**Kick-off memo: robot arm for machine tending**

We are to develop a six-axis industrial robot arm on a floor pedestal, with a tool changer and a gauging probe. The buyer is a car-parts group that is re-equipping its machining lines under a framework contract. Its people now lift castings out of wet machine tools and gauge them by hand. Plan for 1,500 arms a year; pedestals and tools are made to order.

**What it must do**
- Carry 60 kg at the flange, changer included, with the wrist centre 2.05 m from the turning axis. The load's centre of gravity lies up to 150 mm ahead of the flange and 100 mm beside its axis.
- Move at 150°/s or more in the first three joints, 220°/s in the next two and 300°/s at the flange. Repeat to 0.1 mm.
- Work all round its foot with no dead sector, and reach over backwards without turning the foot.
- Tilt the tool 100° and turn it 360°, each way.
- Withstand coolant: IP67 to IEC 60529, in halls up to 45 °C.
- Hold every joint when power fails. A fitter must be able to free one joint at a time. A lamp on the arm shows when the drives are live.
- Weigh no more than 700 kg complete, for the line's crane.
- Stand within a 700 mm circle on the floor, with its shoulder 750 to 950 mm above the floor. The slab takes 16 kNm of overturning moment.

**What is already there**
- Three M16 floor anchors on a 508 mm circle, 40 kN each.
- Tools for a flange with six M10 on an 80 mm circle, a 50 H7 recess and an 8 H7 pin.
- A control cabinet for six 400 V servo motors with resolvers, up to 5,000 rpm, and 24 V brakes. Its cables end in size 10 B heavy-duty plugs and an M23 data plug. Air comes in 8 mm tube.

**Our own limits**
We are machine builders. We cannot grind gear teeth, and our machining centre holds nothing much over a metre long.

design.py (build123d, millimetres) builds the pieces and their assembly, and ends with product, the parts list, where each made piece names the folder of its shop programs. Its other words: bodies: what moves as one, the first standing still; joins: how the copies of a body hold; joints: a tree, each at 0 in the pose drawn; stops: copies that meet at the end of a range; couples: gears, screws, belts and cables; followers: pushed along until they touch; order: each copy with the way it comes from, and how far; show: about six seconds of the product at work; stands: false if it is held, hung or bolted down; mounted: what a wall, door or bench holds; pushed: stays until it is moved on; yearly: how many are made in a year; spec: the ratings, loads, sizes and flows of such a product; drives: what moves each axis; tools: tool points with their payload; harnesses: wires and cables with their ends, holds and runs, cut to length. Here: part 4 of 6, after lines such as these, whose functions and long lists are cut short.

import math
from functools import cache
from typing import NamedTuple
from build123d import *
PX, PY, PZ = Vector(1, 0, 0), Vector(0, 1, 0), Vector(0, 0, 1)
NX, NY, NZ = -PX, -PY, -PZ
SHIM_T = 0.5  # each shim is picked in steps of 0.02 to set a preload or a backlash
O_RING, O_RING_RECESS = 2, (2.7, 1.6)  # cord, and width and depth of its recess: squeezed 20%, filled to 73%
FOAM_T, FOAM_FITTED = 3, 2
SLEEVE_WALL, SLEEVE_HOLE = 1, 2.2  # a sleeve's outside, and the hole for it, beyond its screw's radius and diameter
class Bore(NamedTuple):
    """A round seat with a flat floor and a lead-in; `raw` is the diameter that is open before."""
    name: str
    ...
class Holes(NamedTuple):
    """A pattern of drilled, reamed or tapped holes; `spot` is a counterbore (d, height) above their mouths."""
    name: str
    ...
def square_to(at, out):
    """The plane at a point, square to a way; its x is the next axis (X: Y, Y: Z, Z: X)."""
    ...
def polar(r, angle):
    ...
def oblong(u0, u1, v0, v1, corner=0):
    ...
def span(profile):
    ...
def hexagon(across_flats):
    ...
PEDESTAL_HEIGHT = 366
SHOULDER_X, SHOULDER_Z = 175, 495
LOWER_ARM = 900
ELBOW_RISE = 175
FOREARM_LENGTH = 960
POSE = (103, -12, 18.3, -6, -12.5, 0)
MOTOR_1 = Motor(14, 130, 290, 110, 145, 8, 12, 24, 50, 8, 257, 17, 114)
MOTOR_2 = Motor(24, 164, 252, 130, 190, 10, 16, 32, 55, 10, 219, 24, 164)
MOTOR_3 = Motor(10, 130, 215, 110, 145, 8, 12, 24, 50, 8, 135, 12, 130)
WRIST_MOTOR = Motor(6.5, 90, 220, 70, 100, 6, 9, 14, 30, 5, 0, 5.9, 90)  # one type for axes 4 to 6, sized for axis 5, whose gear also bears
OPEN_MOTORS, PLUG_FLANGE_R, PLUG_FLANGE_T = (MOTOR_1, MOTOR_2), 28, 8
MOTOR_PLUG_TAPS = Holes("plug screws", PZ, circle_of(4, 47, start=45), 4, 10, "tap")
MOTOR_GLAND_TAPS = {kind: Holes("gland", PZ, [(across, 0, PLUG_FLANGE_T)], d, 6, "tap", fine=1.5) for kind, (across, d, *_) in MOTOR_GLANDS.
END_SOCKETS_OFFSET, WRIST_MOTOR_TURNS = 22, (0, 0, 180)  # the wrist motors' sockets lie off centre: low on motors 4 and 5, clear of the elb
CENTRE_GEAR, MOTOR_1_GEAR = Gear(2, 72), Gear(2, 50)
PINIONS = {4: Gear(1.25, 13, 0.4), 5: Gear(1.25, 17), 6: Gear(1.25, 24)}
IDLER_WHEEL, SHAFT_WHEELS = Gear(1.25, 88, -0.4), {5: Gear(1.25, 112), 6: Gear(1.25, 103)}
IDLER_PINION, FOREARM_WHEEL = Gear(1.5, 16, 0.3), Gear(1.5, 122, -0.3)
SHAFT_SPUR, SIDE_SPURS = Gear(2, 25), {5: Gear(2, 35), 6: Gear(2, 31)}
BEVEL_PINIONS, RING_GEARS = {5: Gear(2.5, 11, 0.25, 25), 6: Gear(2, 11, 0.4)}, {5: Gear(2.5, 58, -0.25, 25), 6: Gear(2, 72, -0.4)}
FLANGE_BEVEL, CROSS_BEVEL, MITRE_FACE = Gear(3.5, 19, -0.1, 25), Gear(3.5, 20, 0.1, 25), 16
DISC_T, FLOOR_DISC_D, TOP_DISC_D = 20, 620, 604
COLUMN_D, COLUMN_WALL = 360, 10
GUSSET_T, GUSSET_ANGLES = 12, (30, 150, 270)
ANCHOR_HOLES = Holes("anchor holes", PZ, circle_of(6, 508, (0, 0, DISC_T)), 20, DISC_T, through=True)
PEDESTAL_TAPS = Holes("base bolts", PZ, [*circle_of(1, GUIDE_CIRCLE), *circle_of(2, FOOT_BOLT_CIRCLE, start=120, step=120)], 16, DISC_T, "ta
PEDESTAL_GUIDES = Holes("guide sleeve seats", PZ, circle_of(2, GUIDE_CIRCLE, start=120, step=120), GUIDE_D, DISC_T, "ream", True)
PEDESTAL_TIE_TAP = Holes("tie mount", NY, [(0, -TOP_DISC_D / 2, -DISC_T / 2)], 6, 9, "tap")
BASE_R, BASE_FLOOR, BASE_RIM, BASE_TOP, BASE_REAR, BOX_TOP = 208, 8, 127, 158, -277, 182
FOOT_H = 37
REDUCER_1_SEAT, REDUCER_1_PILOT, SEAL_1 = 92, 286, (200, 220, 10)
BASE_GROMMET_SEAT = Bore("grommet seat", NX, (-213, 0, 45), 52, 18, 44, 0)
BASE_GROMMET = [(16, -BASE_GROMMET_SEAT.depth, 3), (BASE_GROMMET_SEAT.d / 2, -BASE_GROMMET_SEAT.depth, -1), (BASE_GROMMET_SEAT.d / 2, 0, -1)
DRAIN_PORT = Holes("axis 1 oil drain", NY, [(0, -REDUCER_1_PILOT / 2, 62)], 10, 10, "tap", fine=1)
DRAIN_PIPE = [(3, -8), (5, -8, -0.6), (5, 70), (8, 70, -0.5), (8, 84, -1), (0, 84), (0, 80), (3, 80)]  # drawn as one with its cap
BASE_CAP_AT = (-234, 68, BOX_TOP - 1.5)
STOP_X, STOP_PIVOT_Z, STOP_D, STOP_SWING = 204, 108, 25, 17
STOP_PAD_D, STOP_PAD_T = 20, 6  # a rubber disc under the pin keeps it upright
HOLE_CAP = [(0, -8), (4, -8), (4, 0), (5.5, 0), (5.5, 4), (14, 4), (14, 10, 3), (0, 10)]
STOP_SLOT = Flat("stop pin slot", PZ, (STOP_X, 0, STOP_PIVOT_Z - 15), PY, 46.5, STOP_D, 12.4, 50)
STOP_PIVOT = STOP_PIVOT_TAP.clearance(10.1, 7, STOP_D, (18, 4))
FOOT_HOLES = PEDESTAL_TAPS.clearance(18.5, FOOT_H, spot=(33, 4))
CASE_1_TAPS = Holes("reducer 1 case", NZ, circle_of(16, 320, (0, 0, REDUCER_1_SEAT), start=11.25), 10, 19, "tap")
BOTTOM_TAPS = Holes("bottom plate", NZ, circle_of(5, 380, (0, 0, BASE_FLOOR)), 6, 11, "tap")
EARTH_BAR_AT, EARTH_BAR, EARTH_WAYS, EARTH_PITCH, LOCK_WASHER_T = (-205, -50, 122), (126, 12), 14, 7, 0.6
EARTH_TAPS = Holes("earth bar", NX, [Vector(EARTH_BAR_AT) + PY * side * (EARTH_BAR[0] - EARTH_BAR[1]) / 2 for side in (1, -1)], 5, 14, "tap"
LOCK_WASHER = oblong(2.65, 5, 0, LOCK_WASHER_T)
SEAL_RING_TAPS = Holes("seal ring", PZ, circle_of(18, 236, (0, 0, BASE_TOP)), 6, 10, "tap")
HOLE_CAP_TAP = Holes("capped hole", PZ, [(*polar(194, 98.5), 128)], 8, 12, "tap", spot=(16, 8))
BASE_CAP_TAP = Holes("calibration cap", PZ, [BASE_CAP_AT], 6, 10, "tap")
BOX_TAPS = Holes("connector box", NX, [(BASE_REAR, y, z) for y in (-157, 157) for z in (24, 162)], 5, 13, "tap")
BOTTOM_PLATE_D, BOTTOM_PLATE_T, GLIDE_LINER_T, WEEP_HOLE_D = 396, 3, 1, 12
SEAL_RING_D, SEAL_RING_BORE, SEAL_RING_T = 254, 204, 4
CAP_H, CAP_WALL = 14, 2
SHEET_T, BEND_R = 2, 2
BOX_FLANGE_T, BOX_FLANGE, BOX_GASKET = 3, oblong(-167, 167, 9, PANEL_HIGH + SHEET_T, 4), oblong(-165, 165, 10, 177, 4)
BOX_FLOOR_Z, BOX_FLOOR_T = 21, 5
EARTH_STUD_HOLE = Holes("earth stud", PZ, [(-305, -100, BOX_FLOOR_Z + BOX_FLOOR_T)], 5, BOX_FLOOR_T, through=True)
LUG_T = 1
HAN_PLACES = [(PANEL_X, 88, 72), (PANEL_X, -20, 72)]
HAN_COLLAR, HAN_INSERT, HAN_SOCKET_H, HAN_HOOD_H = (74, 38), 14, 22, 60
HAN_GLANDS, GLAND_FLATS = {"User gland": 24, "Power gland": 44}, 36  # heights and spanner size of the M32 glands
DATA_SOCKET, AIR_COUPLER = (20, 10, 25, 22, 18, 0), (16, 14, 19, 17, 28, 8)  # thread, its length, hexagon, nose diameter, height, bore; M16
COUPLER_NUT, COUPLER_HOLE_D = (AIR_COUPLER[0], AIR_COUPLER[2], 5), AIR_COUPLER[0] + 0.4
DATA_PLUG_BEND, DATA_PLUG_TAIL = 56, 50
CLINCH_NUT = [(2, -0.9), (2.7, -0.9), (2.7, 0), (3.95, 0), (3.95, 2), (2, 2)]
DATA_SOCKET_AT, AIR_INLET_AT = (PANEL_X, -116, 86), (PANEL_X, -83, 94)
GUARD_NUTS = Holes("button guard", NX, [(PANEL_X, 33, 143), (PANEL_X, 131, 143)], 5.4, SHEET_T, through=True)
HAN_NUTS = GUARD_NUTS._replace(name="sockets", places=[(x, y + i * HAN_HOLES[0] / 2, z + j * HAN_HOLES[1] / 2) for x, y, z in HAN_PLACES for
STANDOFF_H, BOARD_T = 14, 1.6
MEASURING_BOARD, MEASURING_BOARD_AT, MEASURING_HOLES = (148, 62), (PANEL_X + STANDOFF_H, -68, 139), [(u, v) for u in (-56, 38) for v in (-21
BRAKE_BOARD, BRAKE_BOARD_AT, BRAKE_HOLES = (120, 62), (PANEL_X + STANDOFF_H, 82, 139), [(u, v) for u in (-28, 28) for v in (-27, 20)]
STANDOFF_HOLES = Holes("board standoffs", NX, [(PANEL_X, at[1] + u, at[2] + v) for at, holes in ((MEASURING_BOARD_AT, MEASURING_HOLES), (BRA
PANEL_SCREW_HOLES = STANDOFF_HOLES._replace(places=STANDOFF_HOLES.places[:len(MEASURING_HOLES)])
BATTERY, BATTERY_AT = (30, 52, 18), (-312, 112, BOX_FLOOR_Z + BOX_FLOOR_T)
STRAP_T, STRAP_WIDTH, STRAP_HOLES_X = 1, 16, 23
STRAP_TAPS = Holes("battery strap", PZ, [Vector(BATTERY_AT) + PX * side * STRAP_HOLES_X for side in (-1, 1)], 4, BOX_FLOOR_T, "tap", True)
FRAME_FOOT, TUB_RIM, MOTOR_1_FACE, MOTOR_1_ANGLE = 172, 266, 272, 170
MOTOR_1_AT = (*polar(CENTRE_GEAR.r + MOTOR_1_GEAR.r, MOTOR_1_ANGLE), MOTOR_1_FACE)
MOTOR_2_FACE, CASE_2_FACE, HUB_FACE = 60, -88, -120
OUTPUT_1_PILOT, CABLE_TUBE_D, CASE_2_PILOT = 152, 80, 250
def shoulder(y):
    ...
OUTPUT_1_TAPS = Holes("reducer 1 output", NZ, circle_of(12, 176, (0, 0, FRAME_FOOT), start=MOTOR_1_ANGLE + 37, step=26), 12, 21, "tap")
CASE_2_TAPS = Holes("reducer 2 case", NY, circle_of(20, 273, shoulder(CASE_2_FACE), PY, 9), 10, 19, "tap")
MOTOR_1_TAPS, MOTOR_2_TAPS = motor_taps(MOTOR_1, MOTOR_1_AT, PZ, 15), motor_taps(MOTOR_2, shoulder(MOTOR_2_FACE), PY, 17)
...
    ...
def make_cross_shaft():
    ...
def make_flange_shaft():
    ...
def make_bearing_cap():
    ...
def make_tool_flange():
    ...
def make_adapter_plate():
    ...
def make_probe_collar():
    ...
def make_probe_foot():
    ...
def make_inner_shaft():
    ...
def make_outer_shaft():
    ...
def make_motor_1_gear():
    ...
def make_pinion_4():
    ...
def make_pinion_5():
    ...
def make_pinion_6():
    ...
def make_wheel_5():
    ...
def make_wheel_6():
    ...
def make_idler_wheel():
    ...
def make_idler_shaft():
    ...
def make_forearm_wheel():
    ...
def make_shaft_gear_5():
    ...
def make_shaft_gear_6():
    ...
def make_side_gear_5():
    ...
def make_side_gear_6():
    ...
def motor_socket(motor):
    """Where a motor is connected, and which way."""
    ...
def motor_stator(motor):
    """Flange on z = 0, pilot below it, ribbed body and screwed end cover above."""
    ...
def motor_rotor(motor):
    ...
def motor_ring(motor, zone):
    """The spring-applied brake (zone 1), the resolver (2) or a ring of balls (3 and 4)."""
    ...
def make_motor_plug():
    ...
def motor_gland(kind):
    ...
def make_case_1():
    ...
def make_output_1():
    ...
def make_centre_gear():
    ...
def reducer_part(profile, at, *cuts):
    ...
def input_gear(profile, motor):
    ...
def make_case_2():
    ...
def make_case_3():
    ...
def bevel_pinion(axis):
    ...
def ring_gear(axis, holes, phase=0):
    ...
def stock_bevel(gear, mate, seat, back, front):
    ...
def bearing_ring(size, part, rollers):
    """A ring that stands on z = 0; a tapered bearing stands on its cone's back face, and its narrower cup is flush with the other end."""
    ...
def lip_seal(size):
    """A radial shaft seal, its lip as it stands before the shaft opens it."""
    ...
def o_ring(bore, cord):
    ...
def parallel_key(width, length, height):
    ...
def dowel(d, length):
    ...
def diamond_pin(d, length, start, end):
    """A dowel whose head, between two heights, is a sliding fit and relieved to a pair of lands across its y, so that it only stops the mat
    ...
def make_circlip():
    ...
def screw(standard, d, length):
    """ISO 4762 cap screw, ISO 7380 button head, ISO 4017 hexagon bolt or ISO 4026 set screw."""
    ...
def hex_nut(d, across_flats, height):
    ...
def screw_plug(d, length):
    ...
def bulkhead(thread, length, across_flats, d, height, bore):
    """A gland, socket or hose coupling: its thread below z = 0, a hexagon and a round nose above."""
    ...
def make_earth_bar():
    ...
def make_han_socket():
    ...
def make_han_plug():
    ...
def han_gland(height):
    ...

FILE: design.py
def make_data_plug():
    with BuildPart() as plug:
        turn([(11, 8), (14, 8), (14, 30, -1), (12, 30), (12, DATA_PLUG_BEND + 12, 9), (0, DATA_PLUG_BEND + 12), (0, 18), (11, 18)])
        turn([(0, 0), (11, 0), (10, 24), (6, 30), (5.5, DATA_PLUG_TAIL), (0, DATA_PLUG_TAIL)], (0, 0, DATA_PLUG_BEND), PY)
    return plug.part


def block(size, corner):
    with BuildPart() as piece:
        prism(SIDE, oblong(-size[0] / 2, size[0] / 2, 0, size[2]), -size[1] / 2, size[1] / 2)
        fillet(piece.edges(), corner)
    return piece.part


def changer_face(angle, z):
    return Plane((*polar(CHANGER_FLAT, angle), z), x_dir=PZ, z_dir=polar(1, angle))


def changer_half(start, end, *cuts):
    """A hexagonal tool changer plate with air ports and module holes in its free flats."""
    with BuildPart() as half:
        prism(PLAN, CHANGER, start, end)
        for angle in (30, 150, 210, 270):
            with BuildSketch(changer_face(angle, (start + end) / 2)):
                for u, v, d in CHANGER_PORTS:
                    with Locations((u, v)):
                        Circle(d / 2)
            extrude(amount=-4, mode=Mode.SUBTRACT)
        machine(*cuts)
    return half.part


def make_signal_module():
    with BuildPart() as module:
        prism(PLAN, oblong(-18, 18, -29, 29, 2), 0, MODULE_H)
        prism(PLAN, oblong(-16, 16, -16, 16, 3), MODULE_H, MODULE_H + 2)
        turn([(0, MODULE_H), (13, MODULE_H), (13, MODULE_H + 15), (11, MODULE_H + 15), (11, MODULE_H + 11), (0, MODULE_H + 11)])
        for u, v, _ in oblong(-13, 13, -13, 13):
            turn([(0, 2), (2, 2), (2, 3.5, 0.7), (0, 3.5)], (u, v, MODULE_H))
    return module.part


def make_tool_plug():
    with BuildPart() as plug:
        turn(TOOL_PLUG)
        prism(PLAN, oblong(-3, 3, -13, 13, 1), MODULE_H + 39, MODULE_H + 47)
        for side in (1, -1):
            turn([(0, 3), (2.5, 3), (2.5, 5, 0.8), (0, 5)], (0, side * 10, MODULE_H + 43), PX)
    return plug.part


def make_post_tie_mount():
    with BuildPart() as mount:
        prism(PLAN, POST_MOUNT, 0, POST_MOUNT_T)
        prism(PLAN, POST_MOUNT_SLOT, 0, POST_MOUNT_T, mode=Mode.SUBTRACT)
        Hole(4.2)
    return mount.part


def make_harness_clamp():
    """Its two halves are drawn as one."""
    length, width, height = CLAMP_BLOCK
    with BuildPart() as clamp:
        prism(SIDE, oblong(-length / 2, length / 2, CLAMP_AT[2] - width / 2, CLAMP_AT[2] + width / 2, 5), CLAMP_AT[1], CLAMP_AT[1] - height)
        turn([(0, -width / 2), (CLAMP_BORE / 2 + 1.5, -width / 2), (CLAMP_BORE / 2, 3 - width / 2), (CLAMP_BORE / 2, width / 2 - 3), (CLAMP_BORE / 2 + 1.5, width / 2), (0, width / 2)],
             Vector(CLAMP_AT) + NY * height / 2, PZ, Mode.SUBTRACT)
        machine(CLAMP_TAPS.clearance(6.6, height))
    return clamp.part


def make_hose_guide():
    with BuildPart() as stud:
        prism(PLAN, hexagon(8), 0, HOSE_GUIDE_L)
        turn([(0, -7), (HOSE_GUIDE_TAP.d / 2, -7, -0.5), (HOSE_GUIDE_TAP.d / 2, 0), (0, 0)])
        machine(GUIDE_END_TAP)
    return stud.part


def make_pull_cap():
    with BuildPart() as cap:
        with BuildSketch(SIDE(7)):
            with Locations((0, -PULL_LOOP_DROP)):
                SlotOverall(*PULL_LOOP, rotation=90)
                SlotOverall(PULL_LOOP[0] - 12, PULL_LOOP[1] - 12, rotation=90, mode=Mode.SUBTRACT)
        extrude(amount=5)
        fillet(cap.edges().filter_by(Axis.Y, reverse=True), 2)
        add(drafted(SIDE, PULL_CAP_HEAD, 0, 10, 2, 2))
        turn(oblong(0, PULL_CAP_HOLE.d / 2, -PULL_CAP_HOLE.depth, 0), out=PY)
    return cap.part


def make_elbow_fitting():
    with BuildPart() as fitting:
        turn([(0, -6), (5, -6), (5, 0), (7, 0), (7, AIR_ELBOW_H + 7, 5), (0, AIR_ELBOW_H + 7)])
        turn([(0, 0), (6.5, 0), (6.5, FITTING_REACH), (0, FITTING_REACH)], (0, 0, AIR_ELBOW_H), PX)
    return fitting.part


def make_tool_air_outlet():
    """A brass elbow whose open mouth looks along the tool."""
    with BuildPart() as fitting:
        turn([(0, -6), (5, -6), (5, 0), (6, 0), (6, OUTLET_H + 6, 4), (0, OUTLET_H + 6)])
        prism(PLAN, hexagon(13), 0, 5)
        turn([(0, 0), (5.5, 0), (5.5, OUTLET_REACH - 8), (7, OUTLET_REACH - 8), (7, OUTLET_REACH, 1.5), (3, OUTLET_REACH), (3, 8), (0, 8)], (0, 0, OUTLET_H), PX)
    return fitting.part


# ================================================================ places

BASE = Pos(0, 0, PEDESTAL_HEIGHT) * Rot(0, 0, 90)
FRAME = BASE * Rot(0, 0, POSE[0])
ARM = FRAME * Pos(SHOULDER_X, 0, SHOULDER_Z) * Rot(0, POSE[1], 0)
ELBOW = ARM * Pos(0, 0, LOWER_ARM) * Rot(0, POSE[2], 0)
FOREARM = ELBOW * Pos(0, 0, ELBOW_RISE) * Rot(POSE[3], 0, 0)
WRIST = FOREARM * Pos(FOREARM_LENGTH, 0, 0)
TILT = WRIST * Rot(0, POSE[4], 0)


def on(link, at=(0, 0, 0), out=PZ, spin=0):
    """The place of a piece whose own z points the way out."""
    return link * square_to(at, out).location * Rot(0, 0, spin)


def point(link, at=(0, 0, 0)):
    return list((link * Pos(at)).position)


def way(link, direction):
    return list((link * Pos(direction)).position - link.position)


def meshing(gear, phase, mate, angle):
    """The turn that sets a mate, which lies at that angle from a gear, between its teeth."""
    return angle + 180 + (180 - gear.teeth * (phase - angle)) / mate.teeth


def changer_flat(angle, z):
    return TOOL * changer_face(angle, z).location


def in_keyway(shaft, seat):
    return shaft * Plane(seat.at, x_dir=seat.along, z_dir=seat.out).location


TOOL = on(TILT, out=PX, spin=POSE[5])
SHAFT_PHASE = meshing(SIDE_SPURS[6], 180, SHAFT_SPUR, 180)
BEVEL_PHASES = {5: meshing(SHAFT_SPUR, SHAFT_PHASE, SIDE_SPURS[5], 180), 6: 180}
RING_5_PHASE = 90 + POSE[4] + (180 - BEVEL_PINIONS[5].teeth * BEVEL_PHASES[5]) / RING_GEARS[5].teeth
SHAFTS = on(FOREARM, out=PX, spin=SHAFT_PHASE)
IDLER_PHASE = meshing(FOREARM_WHEEL, POSE[3], IDLER_PINION, IDLER_ANGLE)
IDLER = on(ELBOW, idler(0), PX, IDLER_PHASE)
PINION_PHASES = [meshing(IDLER_WHEEL, IDLER_PHASE, PINIONS[4], 0), *(meshing(SHAFT_WHEELS[axis], POSE[3] + SHAFT_PHASE, PINIONS[axis], angle) for axis, angle in MOTOR_ANGLES.items())]
MOTOR_1_PHASE = meshing(CENTRE_GEAR, 0, MOTOR_1_GEAR, MOTOR_1_ANGLE)
MOTORS = [MOTOR_1, MOTOR_2, MOTOR_3, *[WRIST_MOTOR] * 3]
MOTOR_PLACES = [on(FRAME, MOTOR_1_AT, PZ, 90), on(FRAME, shoulder(MOTOR_2_FACE), PY, -90), on(ELBOW, MOTOR_3_AT, PY), *(on(ELBOW, at, NX, turned) for at, turned in zip(WRIST_MOTORS_AT, WRIST_MOTOR_TURNS))]
MOTOR_SOCKETS = [on(place, *motor_socket(motor)) for place, motor in zip(MOTOR_PLACES, OPEN_MOTORS)]
PINION_PLACES = [on(ELBOW, (PINION_X, *at[1:]), PX, phase) for at, phase in zip(WRIST_MOTORS_AT, PINION_PHASES)]
WRIST_ROTORS = [place * Pos(0, 0, ELBOW_FRONT - PINION_X) * Rot(180, 0, 0) for place in PINION_PLACES]
PINION_GRIPS = {axis: PINION_X + span(pinion_blank(axis))[1] + PINION_WASHER_T * (axis == 6) - ELBOW_FRONT - WRIST_MOTOR.shaft_length for axis in PINIONS}
BEVELS = [on(WRIST, (0, y, 0), PX, BEVEL_PHASES[axis]) for axis, y in PINIONS_Y.items()]
BEVEL_COPIES = ["Tilt bevel pinion-1", "Bevel pinion-1"]
CROSS, TRUNNION = on(TILT, out=PY), on(TILT, out=NY)
PROBE_PLACE = on(TOOL, (0, 0, PROBE_Z), PY, 45)
MASTER_MIDDLE, TOOL_HALF_MIDDLE = (ADAPTER_END + MASTER_END) / 2, (MASTER_END + TOOL_HALF_END) / 2
AIR_PORTS = ((30, MASTER_MIDDLE - 9, -10), (90, TOOL_HALF_MIDDLE + 10, -22), (150, TOOL_HALF_MIDDLE + 10, 10))  # flat, place along it and across it
FITTINGS = [changer_flat(angle, z) * Pos(0, across) * Rot(0, 0, spin) for (angle, z, across), spin in zip(AIR_PORTS, (100, 100, 0))]
FITTING_TAPS = [Holes("air port", Vector(*polar(1, angle)), [changer_face(angle, z).from_local_coords((0, across))], 10, 6.5, "tap", True, fine=1) for angle, z, across in AIR_PORTS]
CAP_PLACES = [on(BASE, BASE_CAP_AT), on(ARM, ARM_CAP_AT, PX)]
TIE_BAR = ARM * Pos(0, HUB_OUTSIDE, TIE_BAR_Z) * Rot(0, 180, 0)
POST_END = on(WRIST, HOSE_POST_TAP.moved(span(HOSE_POST)[1]).places[0], PY, 30)
HOSE_GUIDE = on(TILT, HOSE_GUIDE_TAP.places[0], NY, 30)
TIE_MOUNTS = [*(on(ARM, at, NY) for at in TIE_MOUNT_TAPS.places), on(BASE, PEDESTAL_TIE_TAP.places[0], NY), on(FOREARM, WRIST_TIE_TAP.places[0]), on(FRAME, TUB_TIE_TAP.places[0]),
              HOSE_GUIDE * Pos(GUIDE_END_TAP.places[0])]
GEARBOX_PINS, WRIST_PINS, COVER_PINS = GEARBOX_DOWELS.moved(-8.5).places, WRIST_DOWELS.moved(-10).places, COVER_DOWELS.moved(-COVER_DOWELS.depth).places
HAN_TOP = HAN_SOCKET_H - 10 + HAN_HOOD_H

BEARINGS = {  # name: what is bought, bore, outside and width, and for each its place and the copies that its rings are pressed into and onto
    "Forearm bearing": ("tapered roller bearing 32922", MAIN_BEARING, [(on(FOREARM, (x, 0, 0), out), "Gear housing-1", "Forearm-1") for x, out in ((MAIN_BEARINGS_X[0], PX), (MAIN_BEARINGS_X[1] + MAIN_BEARING[2], NX))]),
    "Outer shaft bearing": ("deep groove ball bearing 30x55x13", OUTER_BEARING, [(SHAFTS * Pos(0, 0, x), "Forearm-1", "Outer shaft-1") for x in (SPINDLE_END, FOREARM_END - OUTER_BEARING[2])]),
    "Inner shaft bearing": ("deep groove ball bearing 17x35x10", INNER_BEARING, [(SHAFTS * Pos(0, 0, x), seat, "Inner shaft-1") for x, seat in ((INNER_SHAFT_X[0], "Motor plate-1"), (INNER_SHAFT_X[1] - 10, "Wrist fork-1"))]),
    "Idler rear bearing": ("BEARING 6002", IDLER_REAR_BEARING, [(IDLER * Pos(0, 0, GEARBOX_FACE - 9), "Motor plate-1", "Idler shaft-1")]),
    "Idler front bearing": ("cylindrical roller bearing NJ 202", IDLER_FRONT_BEARING, [(IDLER * Pos(0, 0, IDLER_FRONT_X), "Gear housing-1", "Idler shaft-1")]),
    "Pinion bearing": ("tapered roller bearing 32004", PINION_BEARING, [(on(place, (0, 0, x), out), "Wrist fork-1", copy) for copy, place in zip(BEVEL_COPIES, BEVELS) for x, out in zip(PINION_CONES_X, (PZ, NZ))]),
    "Trunnion bearing": ("paired tapered roller bearing 32907 DF", TRUNNION_BEARING, [(TRUNNION * Pos(0, 0, TRUNNION_Y), "Wrist cover-1", "Tilt trunnion-1")]),
    "Cross bearing": ("tapered roller bearing 32908", CROSS_BEARING, [(CROSS * Pos(0, 0, HUB_SHOULDER), "Wrist fork-1", "Ring gear hub-1")]),
    "Cross needle bearing": ("needle roller bearing NKI 25/20 C3", CROSS_NEEDLE, [(CROSS * Pos(0, 0, TILT_HALF - CROSS_NEEDLE[2]), "Tilt housing-1", "Cross shaft-1")]),
    "Cross end bearing": ("tapered roller bearing 32004", CROSS_END_BEARING, [(on(CROSS, (0, 0, CROSS_END + CROSS_END_BEARING[2]), NZ), "Tilt trunnion-1", "Cross shaft-1")]),
    "Flange bearing": ("crossed roller bearing RB5013", FLANGE_BEARING, [(TOOL * Pos(0, 0, TILT_FRONT - FLANGE_BEARING[2]), "Tilt housing-1", "Flange shaft-1")]),
    "Tail bearing": ("needle roller bearing NA 4908 C3", TAIL_BEARING, [(TOOL * Pos(0, 0, TAIL_BEARING_X), "Tilt housing-1", "Flange shaft-1")]),
}
WITH_ROLLERS = ("Inner shaft bearing", "Pinion bearing")
FLOATING_RING = "Inner shaft bearing outer ring-2"

O_RINGS = {  # bore: the body and the mouth of each recess
    REDUCER_1_PILOT: [("base", on(BASE, (0, 0, REDUCER_1_SEAT), NZ))],
    OUTPUT_1_PILOT: [("frame", on(FRAME, (0, 0, FRAME_FOOT), NZ))],
    CASE_2_PILOT: [("frame", on(FRAME, shoulder(CASE_2_FACE), NY))],
    CASE_3_PILOT: [("elbow", on(ELBOW, (0, CASE_3_FACE, 0), NY))],
    MOTOR_1.pilot: [("frame", MOTOR_PLACES[0]), ("elbow", MOTOR_PLACES[2])],
    MOTOR_2.pilot: [("frame", MOTOR_PLACES[1])],
    WRIST_MOTOR.pilot: [("elbow", place) for place in MOTOR_PLACES[3:]],
    COVER_PILOT: [("forearm", on(WRIST, (0, COVER_FACE, 0), NY))],
    TRUNNION_BEARING[1]: [("forearm", on(WRIST, (0, -TRUNNION_CAP_FACE, 0), NY))],
}
SHIMS = {  # name: body, bore, outside, place
    "Forearm shim": ("forearm", 110, 122, on(FOREARM, (MAIN_BEARINGS_X[0], 0, 0), NX)),
    "Cross bearing shim": ("forearm", 50, 62, on(WRIST, (0, HUB_END, 0), PY)),  # picked 0.08 tight, as the fork grows 0.07 more than the shaft in 40 K
    "Trunnion shim": ("forearm", 45, 55, on(WRIST, (0, -TRUNNION_END, 0), NY)),
    "Cross gear shim": ("cross shaft", 20, 26, on(CROSS, CROSS_HEXAGON.at, NZ) * Pos(0, 0, CROSS_HEXAGON.above)),
    "Flange gear shim": ("flange", 22, 30, on(TOOL, FLANGE_HEXAGON.at, NZ)),
}
SLEEVES = {
    "Base cap": (0, CAP_WALL),
    "Arm cap": (0, CAP_WALL),
    "Box": (0, FOAM_FITTED),
    "Guard": (0, FOAM_FITTED),
    **{name: (0, damper_grip(name)) for name in DAMPERS},
    "Cover": (0, FOAM_FITTED + COVER_WALL),
    "Tool plate": (SPACER_END - TOOL_HALF_END, TOOL_PLATE_END - SPACER_END),
}

# Cap screws are class 12.9. The base bolts are class 8.8, oiled, at 200 Nm. All others but those for earth go in with thread locker, which also seals the holes that go through.
SCREWS = {  # name: body, places of the pattern, pattern, grip above its mouths, standard, thread, length
    "Base bolt": ("base", [BASE], PEDESTAL_TAPS, FOOT_H + 3, "ISO4017", 16, 60),
    "Pedestal tie screw": ("base", [BASE], PEDESTAL_TIE_TAP, 3, "ISO7380", 6, 10),
    "Case 1 screw": ("base", [BASE], CASE_1_TAPS, 24, "ISO4762", 10, 40),
    "Bottom plate screw": ("base", [BASE], BOTTOM_TAPS, GLIDE_LINER_T + BOTTOM_PLATE_T, "ISO7380", 6, 12),
    "Seal ring screw": ("base", [BASE], SEAL_RING_TAPS, SEAL_RING_T, "ISO4762", 6, 12),
    "Base cap screw": ("base", [BASE], BASE_CAP_TAP, CAP_WALL, "ISO4762", 6, 10),
    "Stop pin screw": ("base", [BASE], STOP_PIVOT, 0, "ISO4762", 10, 45),
    "Box screw": ("base", [BASE], BOX_TAPS, FOAM_FITTED + BOX_FLANGE_T, "ISO7380", 5, 16),
    "Guard screw": ("base", [BASE], GUARD_NUTS, FOAM_FITTED + SHEET_T, "ISO7380", 4, 8),
    "Socket screw": ("base", [BASE], HAN_NUTS, 4, "ISO4762", 4, 10),
    "Board screw": ("base", [BASE], STANDOFF_HOLES._replace(out=PX), STANDOFF_H + BOARD_T, "ISO4762", 3, 8),
    "Panel screw": ("base", [BASE], PANEL_SCREW_HOLES, 0, "ISO7380", 3, 6),
    "Earth screw": ("base", [BASE], EARTH_TAPS, EARTH_BAR[1] + LOCK_WASHER_T, "ISO4762", 5, 25),
    "Strap screw": ("base", [BASE], STRAP_TAPS, STRAP_T, "ISO7380", 4, 6),
    "Output 1 screw": ("frame", [FRAME], OUTPUT_1_TAPS, 42, "ISO4762", 12, 60),
    "Motor 1 screw": ("frame", [FRAME], MOTOR_1_TAPS, MOTOR_1.flange, "ISO4762", 8, 25),
    "Motor 2 screw": ("frame", [FRAME], MOTOR_2_TAPS, MOTOR_2.flange, "ISO4762", 10, 30),
    "Case 2 screw": ("frame", [FRAME], CASE_2_TAPS, 19, "ISO4762", 10, 35),
    "Outrigger screw": ("frame", [FRAME], OUTRIGGER_TAPS, OUTRIGGER_T, "ISO4762", 8, 16),
    "Tub tie screw": ("frame", [FRAME], TUB_TIE_TAP, 3, "ISO7380", 6, 10),
    "Input 2 screw": ("rotor 2", MOTOR_PLACES[1:2], SHAFT_END_TAPS[MOTOR_2], INPUT_GRIPS[MOTOR_2], "ISO4762", 8, 70),
    "Input 3 screw": ("rotor 3", MOTOR_PLACES[2:3], SHAFT_END_TAPS[MOTOR_3], INPUT_GRIPS[MOTOR_3], "ISO4762", 8, 30),
    **{f"Pinion {axis} screw": (f"rotor {axis}", [rotor], SHAFT_END_TAPS[WRIST_MOTOR], PINION_GRIPS[axis], "ISO4762", 5, length) for axis, rotor, length in zip(PINIONS, WRIST_ROTORS, (65, 35, 16))},
    "Motor plug screw": ("frame", MOTOR_SOCKETS, MOTOR_PLUG_TAPS, PLUG_FLANGE_T, "ISO4762", 4, 16),
    "Output 2 screw": ("lower arm", [ARM], OUTPUT_2_TAPS, OUTPUT_FACE - HUB_FLOOR, "ISO4762", 16, 40),
    "Output 3 screw": ("lower arm", [ARM], OUTPUT_3_TAPS, OUTPUT_FACE - HUB_FLOOR, "ISO4762", 12, 35),

    **{f"{name} screw": ("lower arm", [ARM], DAMPER_TAPS[name], damper_grip(name), "ISO4762", 4, length) for name, length in zip(DAMPERS, (50, 35))},
    "Tie bar screw": ("lower arm", [ARM], TIE_BAR_TAPS, TIE_BAR_T, "ISO4762", 6, 12),
    "Harness clamp screw": ("lower arm", [ARM], CLAMP_TAPS, CLAMP_BLOCK[2], "ISO4762", 6, 45),
    "Tie mount screw": ("lower arm", [ARM], TIE_MOUNT_TAPS, 3, "ISO7380", 6, 10),
    "Arm cap screw": ("lower arm", [ARM], ARM_CAP_TAP, CAP_WALL, "ISO4762", 6, 10),
    "Case 3 screw": ("elbow", [ELBOW], CASE_3_TAPS, 14, "ISO4762", 8, 30),
    "Motor 3 screw": ("elbow", [ELBOW], MOTOR_3_TAPS, MOTOR_3.flange, "ISO4762", 8, 25),
    "Gear housing screw": ("elbow", [ELBOW], GEARBOX_TAPS, SCREW_SEAT - ELBOW_FRONT, "ISO4762", 8, 45),
    "Wrist motor screw": ("elbow", [ELBOW], WRIST_MOTOR_TAPS, WRIST_MOTOR.flange, "ISO4762", 6, 20),
    "Cover screw": ("elbow", [ELBOW], COVER_TAPS, FOAM_FITTED + COVER_WALL, "ISO7380", 5, 12),
    "Inlet plate screw": ("elbow", [ELBOW], INLET_TAPS, INLET_PLATE_T, "ISO4762", 6, 16),
    "Grommet clamp screw": ("elbow", [ELBOW], GROMMET_CLAMP_TAPS, INLET_PLATE_T, "ISO4762", 4, 12),
    "Lamp bracket screw": ("elbow", [ELBOW], LAMP_TAPS, SHEET_T, "ISO4762", 6, 10),
    "Harness bracket screw": ("elbow", [ELBOW], HOSE_BRACKET_TAPS, SHEET_T, "ISO4762", 6, 10),
    "Forearm wheel screw": ("forearm", [FOREARM], FOREARM_WHEEL_TAPS, FOREARM_WHEEL_GRIP, "ISO4762", 8, 25),
    "Wrist screw": ("forearm", [FOREARM], WRIST_TAPS, WRIST_SCREW_SEAT - WRIST_JOINT, "ISO4762", 10, 35),
    "Wrist cover screw": ("forearm", [WRIST], WRIST_COVER_TAPS, 5, "ISO4762", 4, 12),
    "Trunnion cap screw": ("forearm", [WRIST], TRUNNION_CAP_TAPS, TRUNNION_CAP_GRIP, "ISO4762", 5, 16),
    "Retainer screw": ("forearm", [WRIST], RETAINER_TAPS, RETAINER_T, "ISO7380", 4, 10),
    "Wrist tie screw": ("forearm", [FOREARM], WRIST_TIE_TAP, 3, "ISO7380", 6, 12),
    "Hose plate screw": ("forearm", [WRIST], HOSE_PLATE_TAPS, HOSE_PLATE_T, "ISO4762", 8, 20),
    "Hose post screw": ("forearm", [WRIST], HOSE_POST_TAP, span(HOSE_POST)[1] + POST_MOUNT_T, "ISO4762", 8, 120),
    "Tilt gear screw": ("tilt", [TRUNNION], CARRIER_HOLES, 0, "ISO4762", 5, 25),
    "Trunnion screw": ("tilt", [TRUNNION], TRUNNION_END_TAP, END_PLATE_T + 0.5, "ISO7380", 10, 20),
    "Bearing cap screw": ("tilt", [TILT], NOSE_TAPS, BEARING_CAP_GRIP, "ISO4762", 4, 12),
    "Guide tie screw": ("tilt", [HOSE_GUIDE], GUIDE_END_TAP, 3, "ISO7380", 5, 12),
    "Ring gear screw": ("cross shaft", [CROSS], RING_HUB_HOLES, 0, "ISO4762", 6, 16),
    "Cross shaft screw": ("cross shaft", [CROSS], CROSS_END_TAP, 3, "ISO7380", 10, 20),
    "Side gear 5 screw": ("bevel pinion 5", BEVELS[:1], PINION_END_TAP, 2.5, "ISO4762", 8, 16),
    "Side gear 6 screw": ("bevel pinion 6", BEVELS[1:], PINION_END_TAP, 2.5, "ISO4762", 8, 16),
    "Flange screw": ("flange", [TOOL], FLANGE_SHAFT_TAPS, FLANGE_GRIP, "ISO4762", 8, 20),
    "Flange gear screw": ("flange", [TOOL], FLANGE_DRAW_HOLE, 0, "ISO4762", 8, 80),
    "Adapter screw": ("flange", [TOOL], FLANGE_TAPS, 4.5, "ISO4762", 10, 20),
    "Changer screw": ("flange", [TOOL], MASTER_TAPS, ADAPTER_GRIP, "ISO4762", 6, 16),
    "Tool plate screw": ("flange", [TOOL], TOOL_TAPS, TOOL_PLATE_END - TOOL_HALF_END, "ISO4762", 6, 40),
    "Holder screw": ("flange", [TOOL], HOLDER_TAPS, TOOL_PLATE_END + 8 - SPACER_END, "ISO4762", 5, 35),
    "Collar screw": ("flange", [PROBE_PLACE], COLLAR_TAP, 0, "ISO4026", 4, 8),
    "Foot screw": ("flange", [PROBE_PLACE], FOOT_TAP, -2, "ISO4026", 4, 12),
}


def screws(name):
    _, links, holes, grip, *size = SCREWS[name]
    return [on(link, place, holes.out) * screw(*size) for link in links for place in holes.moved(grip).places]


def sleeves(name):
    (_, links, holes, _, _, d, _), (start, length) = SCREWS[f"{name} screw"], SLEEVES[name]
    return at_each([on(links[0], at, holes.out) for at in holes.moved(start).places], turned_piece(oblong(d / 2 + 0.1, d / 2 + SLEEVE_WALL, 0, length)))


def dampers(name):
    x, y, z = DAMPERS[name][0]
    return at_each([on(ARM, (side * x, y, z), PY, side * 90) for side in (1, -1)], make_damper(name))


def o_rings(bore):
    return at_each([mouth * Pos(0, 0, -O_RING_RECESS[1] / 2) for _, mouth in O_RINGS[bore]], o_ring(bore, O_RING))


def shim(name):
    _, bore, outside, place = SHIMS[name]
    return place * turned_piece(oblong(bore / 2 + 0.05, outside / 2 - 0.1, 0, SHIM_T))


def rings(name, part):
    return [place * bearing_ring(BEARINGS[name][1], part, 2.5 * (name in WITH_ROLLERS)) for place, *_ in BEARINGS[name][2]]


def at_each(places, piece):
    return [place * piece for place in places]


if __name__ == "__main__":
    assembly = Compound(children=[
        make_floor_disc(),  # Floor disc-1
        Pos(0, 0, DISC_T) * make_column(),  # Column-1
        *at_each([Rot(0, 0, angle) * Pos(COLUMN_D / 2, 0, DISC_T) for angle in GUSSET_ANGLES], make_gusset()),  # Gusset
        BASE * make_top_disc(),  # Top disc-1
        *at_each([on(BASE, at) for at in PEDESTAL_GUIDES.places], make_guide_sleeve()),  # Guide sleeve
        *at_each([*map(Pos, ANCHOR_HOLES.places[1::2]), *(on(BASE, at) for at in FOOT_HOLES.places)], turned_piece(oblong(8.5, 15, 0, 3))),  # Washer
        *at_each([Pos(at + PZ * 3) for at in ANCHOR_HOLES.places[1::2]], screw("ISO4017", 16, DISC_T + 3)),  # Floor anchor
        BASE * make_base(),  # Base-1
        BASE * make_glide_liner(),  # Glide liner-1
        BASE * make_bottom_plate(),  # Bottom plate-1
        on(BASE, (0, 0, BASE_TOP - SEAL_1[2])) * lip_seal(SEAL_1),  # Base seal-1
        BASE * make_seal_ring(),  # Seal ring-1
        *at_each(CAP_PLACES, make_calibration_cap()),  # Calibration cap
        on(BASE, HOLE_CAP_TAP.places[0]) * turned_piece(HOLE_CAP),  # Hole cap-1
        on(BASE, STOP_SLOT.at) * turned_piece(oblong(0, STOP_PAD_D / 2, 0, STOP_PAD_T)),  # Stop pad-1
        on(BASE, (STOP_X, 0, STOP_PIVOT_Z)) * make_stop_pin(),  # Stop pin-1
        BASE * make_connector_panel(),  # Connector panel-1
        BASE * make_hood(),  # Hood-1
        BASE * make_box_floor(),  # Box floor-1
        BASE * make_box_flange(),  # Box flange-1
        BASE * make_box_gasket(),  # Box gasket-1
        BASE * make_guard_gasket(),  # Guard gasket-1
        on(BASE, EARTH_STUD_HOLE.moved(-BOX_FLOOR_T).places[0]) * turned_piece([(0, 0), (2.5, 0), (2.5, 12, -0.6), (0, 12)]),  # Earth stud-1
        on(BASE, EARTH_STUD_HOLE.moved(LUG_T + LOCK_WASHER_T).places[0]) * hex_nut(5, 8, 4.7),  # Earth nut-1
        on(BASE, EARTH_BAR_AT, NX) * make_earth_bar(),  # Earth bar-1
        *at_each([on(BASE, at, holes.out) for holes in (EARTH_TAPS.moved(EARTH_BAR[1]), EARTH_STUD_HOLE.moved(LUG_T)) for at in holes.places], turned_piece(LOCK_WASHER)),  # Earth washer
        BASE * make_button_guard(),  # Button guard-1
        *at_each([on(BASE, at, PX) for holes in (GUARD_NUTS, HAN_NUTS) for at in holes.moved(-SHEET_T).places], turned_piece(CLINCH_NUT)),  # Clinch nut
        *at_each([on(BASE, at, PX) for at in STANDOFF_HOLES.places], turned_piece(oblong(1.5, 2.1, 0, STANDOFF_H))),  # Standoff
        on(BASE, MEASURING_BOARD_AT, PX) * make_measuring_board(),  # Measuring board-1
        on(BASE, BRAKE_BOARD_AT, PX) * make_brake_board(),  # Brake board-1
        on(BASE, BATTERY_AT) * block(BATTERY, 3),  # Battery-1
        on(BASE, BATTERY_AT) * make_battery_strap(),  # Battery strap-1
        *at_each([on(BASE, at, NX) for at in HAN_PLACES], make_han_socket()),  # Base socket
        *at_each([on(BASE, at, NX) for at in HAN_PLACES], make_han_plug()),  # Base plug
        on(BASE, HAN_PLACES[0], NX) * Pos(0, 0, HAN_TOP) * han_gland(HAN_GLANDS["User gland"]),  # User gland-1
        on(BASE, HAN_PLACES[1], NX) * Pos(0, 0, HAN_TOP) * han_gland(HAN_GLANDS["Power gland"]),  # Power gland-1
        on(BASE, DATA_SOCKET_AT, NX) * bulkhead(*DATA_SOCKET),  # Data socket-1
        on(BASE, DATA_SOCKET_AT, PX) * Pos(0, 0, SHEET_T) * hex_nut(20, 24, 4),  # Data socket nut-1
        on(BASE, DATA_SOCKET_AT, NX) * make_data_plug(),  # Data plug-1
        *at_each([on(BASE, AIR_INLET_AT, NX), on(ELBOW, COUPLER_HOLES.places[0], PY, 30)], bulkhead(*AIR_COUPLER)),  # Air coupler
        *at_each([place * Pos(0, 0, SHEET_T) for place in (on(BASE, AIR_INLET_AT, PX), *(on(ELBOW, at, NY, 30) for at in COUPLER_HOLES.places))], hex_nut(*COUPLER_NUT)),  # Coupler nut
        BASE * make_case_1(),  # Reducer 1 case-1
        on(BASE, DRAIN_PORT.places[0], NY) * turned_piece(DRAIN_PIPE),  # Drain pipe-1
        on(BASE, BASE_GROMMET_SEAT.at, NX) * turned_piece(BASE_GROMMET),  # Base grommet-1
        FRAME * make_output_1(),  # Reducer 1 output-1
        FRAME * make_centre_gear(),  # Reducer 1 centre gear-1
        FRAME * make_frame(),  # Frame-1
        FRAME * make_cable_tube(),  # Cable tube-1
        on(FRAME, Vector(TUBE_GROOVE.at) + PZ * TUBE_GROOVE.above / 2) * o_ring(TUBE_GROOVE.boss, TUBE_CORD),  # Tube O-ring-1
        FRAME * make_outrigger(),  # Outrigger-1
        FRAME * Pos(PULL_CAP_HOLE.places[0]) * make_pull_cap(),  # Pull cap-1
        on(FRAME, TOWER_PLUG.places[0], PY) * turned_piece(BREATHER),  # Breather-1
        on(ELBOW, COUPLER_HOLES.places[0], PY) * turned_piece(AIR_PLUG),  # Air plug-1
        on(FRAME, SHOULDER_PLUG.places[0], PY) * screw_plug(16, 10),  # Oil plug-1
        *at_each([on(link, holes.places[0], holes.out) for link, holes in ((ELBOW, GEARBOX_PLUG), (WRIST, WRIST_PLUG), (ELBOW, ELBOW_PLUG), (FRAME, SHOULDER_DRAIN), (ELBOW, GEARBOX_DRAIN))], screw_plug(10, 6)),  # Small oil plug
        *at_each([on(ELBOW, at, PY) for at in SIDE_PLUGS.places], screw_plug(16, 8)),  # Blanking plug
        on(WRIST, WRIST_GAUGE_TAP.places[0], PY) * screw_plug(10, 6),  # Gauge hole plug-1
        *at_each(MOTOR_SOCKETS, make_motor_plug()),  # Motor plug
        *at_each([socket * Pos(MOTOR_GLAND_TAPS["power"].places[0]) for socket in MOTOR_SOCKETS], motor_gland("power")),  # Motor power gland
        *at_each([socket * Pos(MOTOR_GLAND_TAPS["signal"].places[0]) for socket in MOTOR_SOCKETS], motor_gland("signal")),  # Motor signal gland
        MOTOR_PLACES[0] * motor_stator(MOTOR_1),  # Motor 1 stator-1
        on(FRAME, MOTOR_1_AT, PZ, MOTOR_1_PHASE) * motor_rotor(MOTOR_1),  # Motor 1 rotor-1
        MOTOR_PLACES[0] * motor_ring(MOTOR_1, 1),  # Motor 1 brake-1
        MOTOR_PLACES[0] * motor_ring(MOTOR_1, 2),  # Motor 1 resolver-1
        MOTOR_PLACES[0] * motor_ring(MOTOR_1, 3),  # Motor 1 front balls-1
        MOTOR_PLACES[0] * motor_ring(MOTOR_1, 4),  # Motor 1 rear balls-1
        on(FRAME, (*MOTOR_1_AT[:2], MOTOR_1_GEAR_Z), PZ, MOTOR_1_PHASE) * make_motor_1_gear(),  # Motor 1 gear-1
        MOTOR_PLACES[1] * motor_stator(MOTOR_2),  # Motor 2 stator-1
        MOTOR_PLACES[1] * motor_rotor(MOTOR_2),  # Motor 2 rotor-1
        MOTOR_PLACES[1] * motor_ring(MOTOR_2, 1),  # Motor 2 brake-1
        MOTOR_PLACES[1] * motor_ring(MOTOR_2, 2),  # Motor 2 resolver-1
        MOTOR_PLACES[1] * motor_ring(MOTOR_2, 3),  # Motor 2 front balls-1
        MOTOR_PLACES[1] * motor_ring(MOTOR_2, 4),  # Motor 2 rear balls-1
        FRAME * make_case_2(),  # Reducer 2 case-1
        ARM * reducer_part(OUTPUT_2, (0, 0, 0), OUTPUT_2_TAPS),  # Reducer 2 output-1
        MOTOR_PLACES[1] * Rot(180, 0, 0) * input_gear(INPUT_2, MOTOR_2),  # Reducer 2 input-1
        ARM * make_lower_arm(),  # Lower arm-1
        *dampers("Damper"),  # Damper
        *dampers("Elbow damper"),  # Elbow damper
        TIE_BAR * make_tie_bar(),  # Tie bar-1
        ARM * make_harness_clamp(),  # Harness clamp-1
        *at_each(TIE_MOUNTS, turned_piece(TIE_MOUNT)),  # Tie mount
        ELBOW * make_case_3(),  # Reducer 3 case-1
        ARM * reducer_part(OUTPUT_3, (0, 0, LOWER_ARM), OUTPUT_3_TAPS),  # Reducer 3 output-1
        MOTOR_PLACES[2] * Rot(180, 0, 0) * input_gear(INPUT_3, MOTOR_3),  # Reducer 3 input-1
        MOTOR_PLACES[2] * motor_stator(MOTOR_3),  # Motor 3 stator-1
        MOTOR_PLACES[2] * motor_rotor(MOTOR_3),  # Motor 3 rotor-1
        MOTOR_PLACES[2] * motor_ring(MOTOR_3, 1),  # Motor 3 brake-1
        MOTOR_PLACES[2] * motor_ring(MOTOR_3, 2),  # Motor 3 resolver-1
        MOTOR_PLACES[2] * motor_ring(MOTOR_3, 3),  # Motor 3 front balls-1
        MOTOR_PLACES[2] * motor_ring(MOTOR_3, 4),  # Motor 3 rear balls-1
        ELBOW * make_elbow_housing(),  # Elbow housing-1
        ELBOW * make_cover_gasket(),  # Cover gasket-1
        ELBOW * make_elbow_cover(),  # Elbow cover-1
        ELBOW * make_inlet_plate(),  # Inlet plate-1
        ELBOW * make_grommet_clamp(),  # Grommet clamp-1

        on(ELBOW, (INLET_FACE, *HARNESS_INLET), PX) * turned_piece(HARNESS_GROMMET),  # Harness grommet-1
        on(ELBOW, INLET_THREADS[1].places[0], PX) * bulkhead(*USER_POWER_SOCKET),  # User power socket-1
        on(ELBOW, INLET_THREADS[2].places[0], PX) * bulkhead(*USER_SIGNAL_SOCKET),  # User signal socket-1
        *at_each([on(ELBOW, INLET_THREADS[0].places[0], PX), on(ELBOW, LAMP_AT, NZ) * Pos(0, 0, SHEET_T)], bulkhead(*LAMP_GLAND)),  # Lamp gland
        ELBOW * make_lamp_bracket(),  # Lamp bracket-1
        on(ELBOW, LAMP_AT) * turned_piece(LAMP_BODY),  # Lamp body-1
        on(ELBOW, LAMP_AT) * turned_piece(LAMP_BEZEL),  # Lamp bezel-1
        on(ELBOW, LAMP_AT) * turned_piece(LAMP_LENS),  # Lamp lens-1
        ELBOW * make_harness_bracket(),  # Harness bracket-1
        ELBOW * make_motor_plate(),  # Motor plate-1
        ELBOW * make_gear_housing(),  # Gear housing-1
        on(ELBOW, GEARBOX_PINS[0], PX) * dowel(8, 32),  # Gearbox dowel-1
        on(ELBOW, GEARBOX_PINS[1], PX, -7) * diamond_pin(8, 32, 0, 8.5 + PLATE_T),  # Gearbox diamond pin-1
        on(FOREARM, (NOSE_END - SEAL_4[2], 0, 0), PX) * lip_seal(SEAL_4),  # Forearm seal-1
        *at_each(MOTOR_PLACES[3:], motor_stator(WRIST_MOTOR)),  # Wrist motor stator
        *at_each(WRIST_ROTORS, motor_rotor(WRIST_MOTOR)),  # Wrist motor rotor
        *at_each(MOTOR_PLACES[3:], motor_ring(WRIST_MOTOR, 1)),  # Wrist motor brake
        *at_each(MOTOR_PLACES[3:], motor_ring(WRIST_MOTOR, 2)),  # Wrist motor resolver
        *at_each(MOTOR_PLACES[3:], motor_ring(WRIST_MOTOR, 3)),  # Wrist motor front balls
        *at_each(MOTOR_PLACES[3:], motor_ring(WRIST_MOTOR, 4)),  # Wrist motor rear balls
        PINION_PLACES[0] * make_pinion_4(),  # Pinion 4-1
        on(ELBOW, NEEDLE_CUP_AT, PX) * turned_piece(oblong(NEEDLE_CUP[0] / 2 + 0.02, NEEDLE_CUP[1] / 2, 0, NEEDLE_CUP[2], -0.4)),  # Needle cup-1
        PINION_PLACES[1] * make_pinion_5(),  # Pinion 5-1
        PINION_PLACES[2] * make_pinion_6(),  # Pinion 6-1
        PINION_PLACES[2] * Pos(0, 0, span(pinion_blank(6))[1]) * turned_piece(PINION_WASHER),  # Pinion washer-1
        IDLER * make_idler_shaft(),  # Idler shaft-1
        IDLER * Pos(0, 0, WHEELS_X[4] + WHEEL_FACE) * Rot(180, 0, 0) * make_idler_wheel(),  # Idler wheel-1
        on(FOREARM, out=PX) * make_forearm_wheel(),  # Forearm wheel-1
        FOREARM * make_forearm(),  # Forearm-1
        SHAFTS * make_outer_shaft(),  # Outer shaft-1
        SHAFTS * make_inner_shaft(),  # Inner shaft-1
        *at_each([on(FOREARM, Vector(seat.at) - seat.out * seat.depth, seat.out) for seat in OUTER_SEAL_SEATS], lip_seal(OUTER_SEAL)),  # Outer shaft seal
        *at_each([on(SHAFTS, seat.places[0], -seat.out) for seat in INNER_SEAL_SEATS], lip_seal(INNER_SEAL)),  # Inner shaft seal
        SHAFTS * Pos(0, 0, WHEELS_X[5]) * make_wheel_5(),  # Wheel 5-1
        SHAFTS * Pos(0, 0, WHEELS_X[6] + WHEEL_FACE) * Rot(180, 0, 0) * make_wheel_6(),  # Wheel 6-1
        SHAFTS * Pos(0, 0, FOREARM_LENGTH + SPURS_X[5] + SPUR_FACE) * Rot(180, 0, 0) * make_shaft_gear_5(),  # Shaft gear 5-1
        SHAFTS * Pos(0, 0, FOREARM_LENGTH + SPURS_X[6]) * make_shaft_gear_6(),  # Shaft gear 6-1
        *at_each([in_keyway(SHAFTS, seat) for seat in INNER_KEYWAYS], parallel_key(5, 12, 5)),  # Small key
        *at_each([in_keyway(SHAFTS, seat) for seat in OUTER_KEYWAYS], parallel_key(8, 25, 5)),  # Low key
        *at_each([*(in_keyway(place, PINION_KEYWAY) for place in BEVELS), in_keyway(IDLER, IDLER_KEYWAY)], parallel_key(6, 25, 6)),  # Pinion key
        WRIST * make_wrist_fork(),  # Wrist fork-1
        on(FOREARM, WRIST_PINS[0], PX) * dowel(8, 20),  # Dowel-1
        on(TOOL, FLANGE_DOWEL.moved(-8).places[0], PZ, 90) * diamond_pin(8, 20, 8, 20),  # Flange diamond pin-1
        on(FOREARM, WRIST_PINS[1], PX, 90) * diamond_pin(8, 20, 10, 20),  # Wrist diamond pin-1
        WRIST * make_wrist_cover(),  # Wrist cover-1
        on(WRIST, COVER_PINS[0], NY) * dowel(COVER_DOWELS.d, 16),  # Cover dowel-1
        on(WRIST, COVER_PINS[1], NY) * diamond_pin(COVER_DOWELS.d, 16, COVER_DOWELS.depth, 16),  # Cover diamond pin-1
        on(WRIST, out=NY) * make_trunnion_cap(),  # Trunnion cap-1
        *at_each([on(WRIST, (0, HUB_END + SHIM_T, 0), PY), on(TILT, (TAIL_SHOULDER, 0, 0), PX)], make_circlip()),  # Circlip
        on(WRIST, (0, WRIST_HALF - 1, 0), NY) * turned_piece(WRIST_CAP),  # Wrist cap-1
        *at_each([on(WRIST, (0, side * TILT_HALF, 0), PY * side) for side in (1, -1)], turned_piece(FACE_SEAL_PROFILE)),  # Tilt seal
        WRIST * make_bearing_retainer(),  # Bearing retainer-1
        BEVELS[0] * bevel_pinion(5),  # Tilt bevel pinion-1
        BEVELS[1] * bevel_pinion(6),  # Bevel pinion-1
        *at_each([place * Pos(0, 0, PINION_SPACERS_X) for place in BEVELS], make_pinion_spacer()),  # Pinion spacer
        *at_each([place * Pos(0, 0, PINION_SPACERS_X) for place in BEVELS], make_outer_spacer()),  # Outer spacer
        BEVELS[0] * Pos(0, 0, SPUR_HUB_END) * make_side_gear_5(),  # Side gear 5-1
        BEVELS[1] * Pos(0, 0, SPUR_HUB_END) * make_side_gear_6(),  # Side gear 6-1
        *at_each([place * Pos(0, 0, SPUR_HUB_END - 2) for place in BEVELS], turned_piece(oblong(4.2, 12, 0, 2))),  # End washer
        WRIST * make_hose_plate(),  # Hose plate-1
        on(WRIST, HOSE_POST_TAP.places[0], PY) * make_hose_post(),  # Hose post-1
        HOSE_GUIDE * make_hose_guide(),  # Hose guide-1
        POST_END * make_post_tie_mount(),  # Post tie mount-1
        TILT * make_tilt_housing(),  # Tilt housing-1
        TRUNNION * make_gear_shim(),  # Gear shim-1
        TRUNNION * ring_gear(5, RING_5_HOLES, RING_5_PHASE),  # Ring gear 5-1
        TRUNNION * make_tilt_trunnion(),  # Tilt trunnion-1
        TRUNNION * Pos(0, 0, TRUNNION_END) * make_trunnion_end_plate(),  # Trunnion end plate-1
        CROSS * ring_gear(6, RING_HOLES),  # Ring gear 6-1
        CROSS * make_ring_gear_hub(),  # Ring gear hub-1
        CROSS * make_cross_shaft(),  # Cross shaft-1
        CROSS * Pos(0, 0, HUB_END) * turned_piece(CROSS_WASHER),  # Cross shaft washer-1
        CROSS * stock_bevel(CROSS_BEVEL, FLANGE_BEVEL, CROSS_HEXAGON, *CROSS_GEAR_Y),  # Cross bevel gear-1
        TOOL * Rot(180, 0, 0) * stock_bevel(FLANGE_BEVEL, CROSS_BEVEL, FLANGE_HEXAGON, -FLANGE_GEAR_X[1], -FLANGE_GEAR_X[0]),  # Flange bevel gear-1
        on(TOOL, (0, 0, FLANGE_GEAR_X[0]), NZ) * turned_piece(oblong(4.2, 11.5, 0, FLANGE_WASHER_T)),  # Flange gear washer-1
        on(TOOL, (0, 0, FLANGE_GEAR_X[0] - FLANGE_WASHER_T), NZ) * hex_nut(8, 13, 6.8),  # Flange gear nut-1
        TOOL * make_flange_shaft(),  # Flange shaft-1
        on(TILT, out=PX) * make_bearing_cap(),  # Bearing cap-1
        on(TILT, (TILT_FRONT + 2, 0, 0), PX) * lip_seal(SEAL_6),  # Flange seal-1
        TOOL * make_tool_flange(),  # Tool flange-1
        TOOL * make_adapter_plate(),  # Adapter plate-1
        TOOL * changer_half(ADAPTER_END, MASTER_END, MASTER_TAPS, FITTING_TAPS[0], Bore("recess", NZ, (0, 0, ADAPTER_END), FLANGE_RECESS, 4)),  # Changer robot half-1
        TOOL * changer_half(MASTER_END, TOOL_HALF_END, TOOL_TAPS, *FITTING_TAPS[1:]),  # Changer tool half-1
        *at_each([changer_flat(-30, z) for z in (MASTER_MIDDLE, TOOL_HALF_MIDDLE)], make_signal_module()),  # Signal module
        changer_flat(-30, MASTER_MIDDLE) * make_tool_plug(),  # Tool plug-1
        FITTINGS[0] * bulkhead(*STRAIGHT_FITTING),  # Air fitting-1
        FITTINGS[1] * make_elbow_fitting(),  # Air elbow-1
        FITTINGS[2] * make_tool_air_outlet(),  # Tool air outlet-1
        TOOL * make_tool_spacer(),  # Tool spacer-1
        TOOL * make_tool_plate(),  # Tool plate-1
        TOOL * make_probe_holder(),  # Probe holder-1
        PROBE_PLACE * turned_piece(PROBE),  # Probe-1
        PROBE_PLACE * turned_piece(PROBE_PLUG),  # Probe plug-1
        PROBE_PLACE * make_probe_collar(),  # Probe collar-1
        PROBE_PLACE * make_probe_foot(),  # Probe foot-1
        *o_rings(REDUCER_1_PILOT),  # O-ring 286
        *o_rings(OUTPUT_1_PILOT),  # O-ring 152
        *o_rings(CASE_2_PILOT),  # O-ring 250
        *o_rings(CASE_3_PILOT),  # O-ring 182
        *o_rings(MOTOR_1.pilot),  # O-ring 110
        *o_rings(MOTOR_2.pilot),  # O-ring 130
        *o_rings(WRIST_MOTOR.pilot),  # O-ring 70
        *o_rings(COVER_PILOT),  # O-ring 148
        *o_rings(TRUNNION_BEARING[1]),  # O-ring 55
        shim("Forearm shim"),  # Forearm shim-1
        shim("Cross bearing shim"),  # Cross bearing shim-1
        shim("Trunnion shim"),  # Trunnion shim-1
        shim("Cross gear shim"),  # Cross gear shim-1
        shim("Flange gear shim"),  # Flange gear shim-1
        *sleeves("Base cap"),  # Base cap sleeve
        *sleeves("Arm cap"),  # Arm cap sleeve
        *sleeves("Box"),  # Box sleeve
        *sleeves("Guard"),  # Guard sleeve
        *sleeves("Damper"),  # Damper sleeve
        *sleeves("Elbow damper"),  # Elbow damper sleeve
        *sleeves("Cover"),  # Cover sleeve
        *sleeves("Tool plate"),  # Tool plate sleeve
        *rings("Forearm bearing", "outer ring"),  # Forearm bearing outer ring
        *rings("Forearm bearing", "inner ring"),  # Forearm bearing inner ring
        *rings("Outer shaft bearing", "outer ring"),  # Outer shaft bearing outer ring
        *rings("Outer shaft bearing", "inner ring"),  # Outer shaft bearing inner ring
        *rings("Inner shaft bearing", "outer ring"),  # Inner shaft bearing outer ring
        *rings("Inner shaft bearing", "inner ring"),  # Inner shaft bearing inner ring
        *rings("Inner shaft bearing", "rollers"),  # Inner shaft bearing rollers
        *rings("Idler rear bearing", "outer ring"),  # Idler rear bearing outer ring
        *rings("Idler rear bearing", "inner ring"),  # Idler rear bearing inner ring
        *rings("Idler front bearing", "outer ring"),  # Idler front bearing outer ring
        *rings("Idler front bearing", "inner ring"),  # Idler front bearing inner ring
        *rings("Pinion bearing", "outer ring"),  # Pinion bearing outer ring
        *rings("Pinion bearing", "inner ring"),  # Pinion bearing inner ring
        *rings("Pinion bearing", "rollers"),  # Pinion bearing rollers
        *rings("Trunnion bearing", "outer ring"),  # Trunnion bearing outer ring
        *rings("Trunnion bearing", "inner ring"),  # Trunnion bearing inner ring
        *rings("Cross bearing", "outer ring"),  # Cross bearing outer ring
        *rings("Cross bearing", "inner ring"),  # Cross bearing inner ring
        *rings("Cross needle bearing", "outer ring"),  # Cross needle bearing outer ring
        *rings("Cross needle bearing", "inner ring"),  # Cross needle bearing inner ring
        *rings("Cross end bearing", "outer ring"),  # Cross end bearing outer ring
        *rings("Cross end bearing", "inner ring"),  # Cross end bearing inner ring
        *rings("Flange bearing", "outer ring"),  # Flange bearing outer ring
        *rings("Flange bearing", "inner ring"),  # Flange bearing inner ring
        *rings("Tail bearing", "outer ring"),  # Tail bearing outer ring
        *rings("Tail bearing", "inner ring"),  # Tail bearing inner ring
        *screws("Base bolt"),  # Base bolt
        *screws("Pedestal tie screw"),  # Pedestal tie screw
        *screws("Case 1 screw"),  # Case 1 screw
        *screws("Bottom plate screw"),  # Bottom plate screw
        *screws("Seal ring screw"),  # Seal ring screw
        *screws("Base cap screw"),  # Base cap screw
        *screws("Stop pin screw"),  # Stop pin screw
        *screws("Box screw"),  # Box screw
        *screws("Guard screw"),  # Guard screw
        *screws("Socket screw"),  # Socket screw
        *screws("Board screw"),  # Board screw
        *screws("Panel screw"),  # Panel screw
        *screws("Earth screw"),  # Earth screw
        *screws("Strap screw"),  # Strap screw
        *screws("Output 1 screw"),  # Output 1 screw
        *screws("Motor 1 screw"),  # Motor 1 screw
        *screws("Motor 2 screw"),  # Motor 2 screw
        *screws("Case 2 screw"),  # Case 2 screw
        *screws("Outrigger screw"),  # Outrigger screw
        *screws("Tub tie screw"),  # Tub tie screw
        *screws("Input 2 screw"),  # Input 2 screw
        *screws("Input 3 screw"),  # Input 3 screw
        *screws("Pinion 4 screw"),  # Pinion 4 screw
        *screws("Pinion 5 screw"),  # Pinion 5 screw
        *screws("Pinion 6 screw"),  # Pinion 6 screw
        *screws("Motor plug screw"),  # Motor plug screw
        *screws("Output 2 screw"),  # Output 2 screw
        *screws("Output 3 screw"),  # Output 3 screw
        *screws("Damper screw"),  # Damper screw
        *screws("Elbow damper screw"),  # Elbow damper screw
        *screws("Tie bar screw"),  # Tie bar screw
        *screws("Harness clamp screw"),  # Harness clamp screw
        *screws("Tie mount screw"),  # Tie mount screw
        *screws("Arm cap screw"),  # Arm cap screw
        *screws("Case 3 screw"),  # Case 3 screw
        *screws("Motor 3 screw"),  # Motor 3 screw
        *screws("Gear housing screw"),  # Gear housing screw
        *screws("Wrist motor screw"),  # Wrist motor screw
        *screws("Cover screw"),  # Cover screw
        *screws("Inlet plate screw"),  # Inlet plate screw
        *screws("Grommet clamp screw"),  # Grommet clamp screw
        *screws("Lamp bracket screw"),  # Lamp bracket screw
        *screws("Harness bracket screw"),  # Harness bracket screw
        *screws("Forearm wheel screw"),  # Forearm wheel screw
        *screws("Wrist screw"),  # Wrist screw
        *screws("Wrist cover screw"),  # Wrist cover screw
        *screws("Trunnion cap screw"),  # Trunnion cap screw
        *screws("Retainer screw"),  # Retainer screw
        *screws("Wrist tie screw"),  # Wrist tie screw
        *screws("Hose plate screw"),  # Hose plate screw
        *screws("Hose post screw"),  # Hose post screw
        *screws("Guide tie screw"),  # Guide tie screw
        *screws("Tilt gear screw"),  # Tilt gear screw
        *screws("Trunnion screw"),  # Trunnion screw
        *screws("Bearing cap screw"),  # Bearing cap screw
        *screws("Ring gear screw"),  # Ring gear screw
        *screws("Cross shaft screw"),  # Cross shaft screw
        *screws("Side gear 5 screw"),  # Side gear 5 screw
        *screws("Side gear 6 screw"),  # Side gear 6 screw
        *screws("Flange screw"),  # Flange screw
        *screws("Flange gear screw"),  # Flange gear screw
        *screws("Adapter screw"),  # Adapter screw
        *screws("Changer screw"),  # Changer screw
        *screws("Tool plate screw"),  # Tool plate screw
        *screws("Holder screw"),  # Holder screw
        *screws("Collar screw"),  # Collar screw
        *screws("Foot screw"),  # Foot screw
    ])
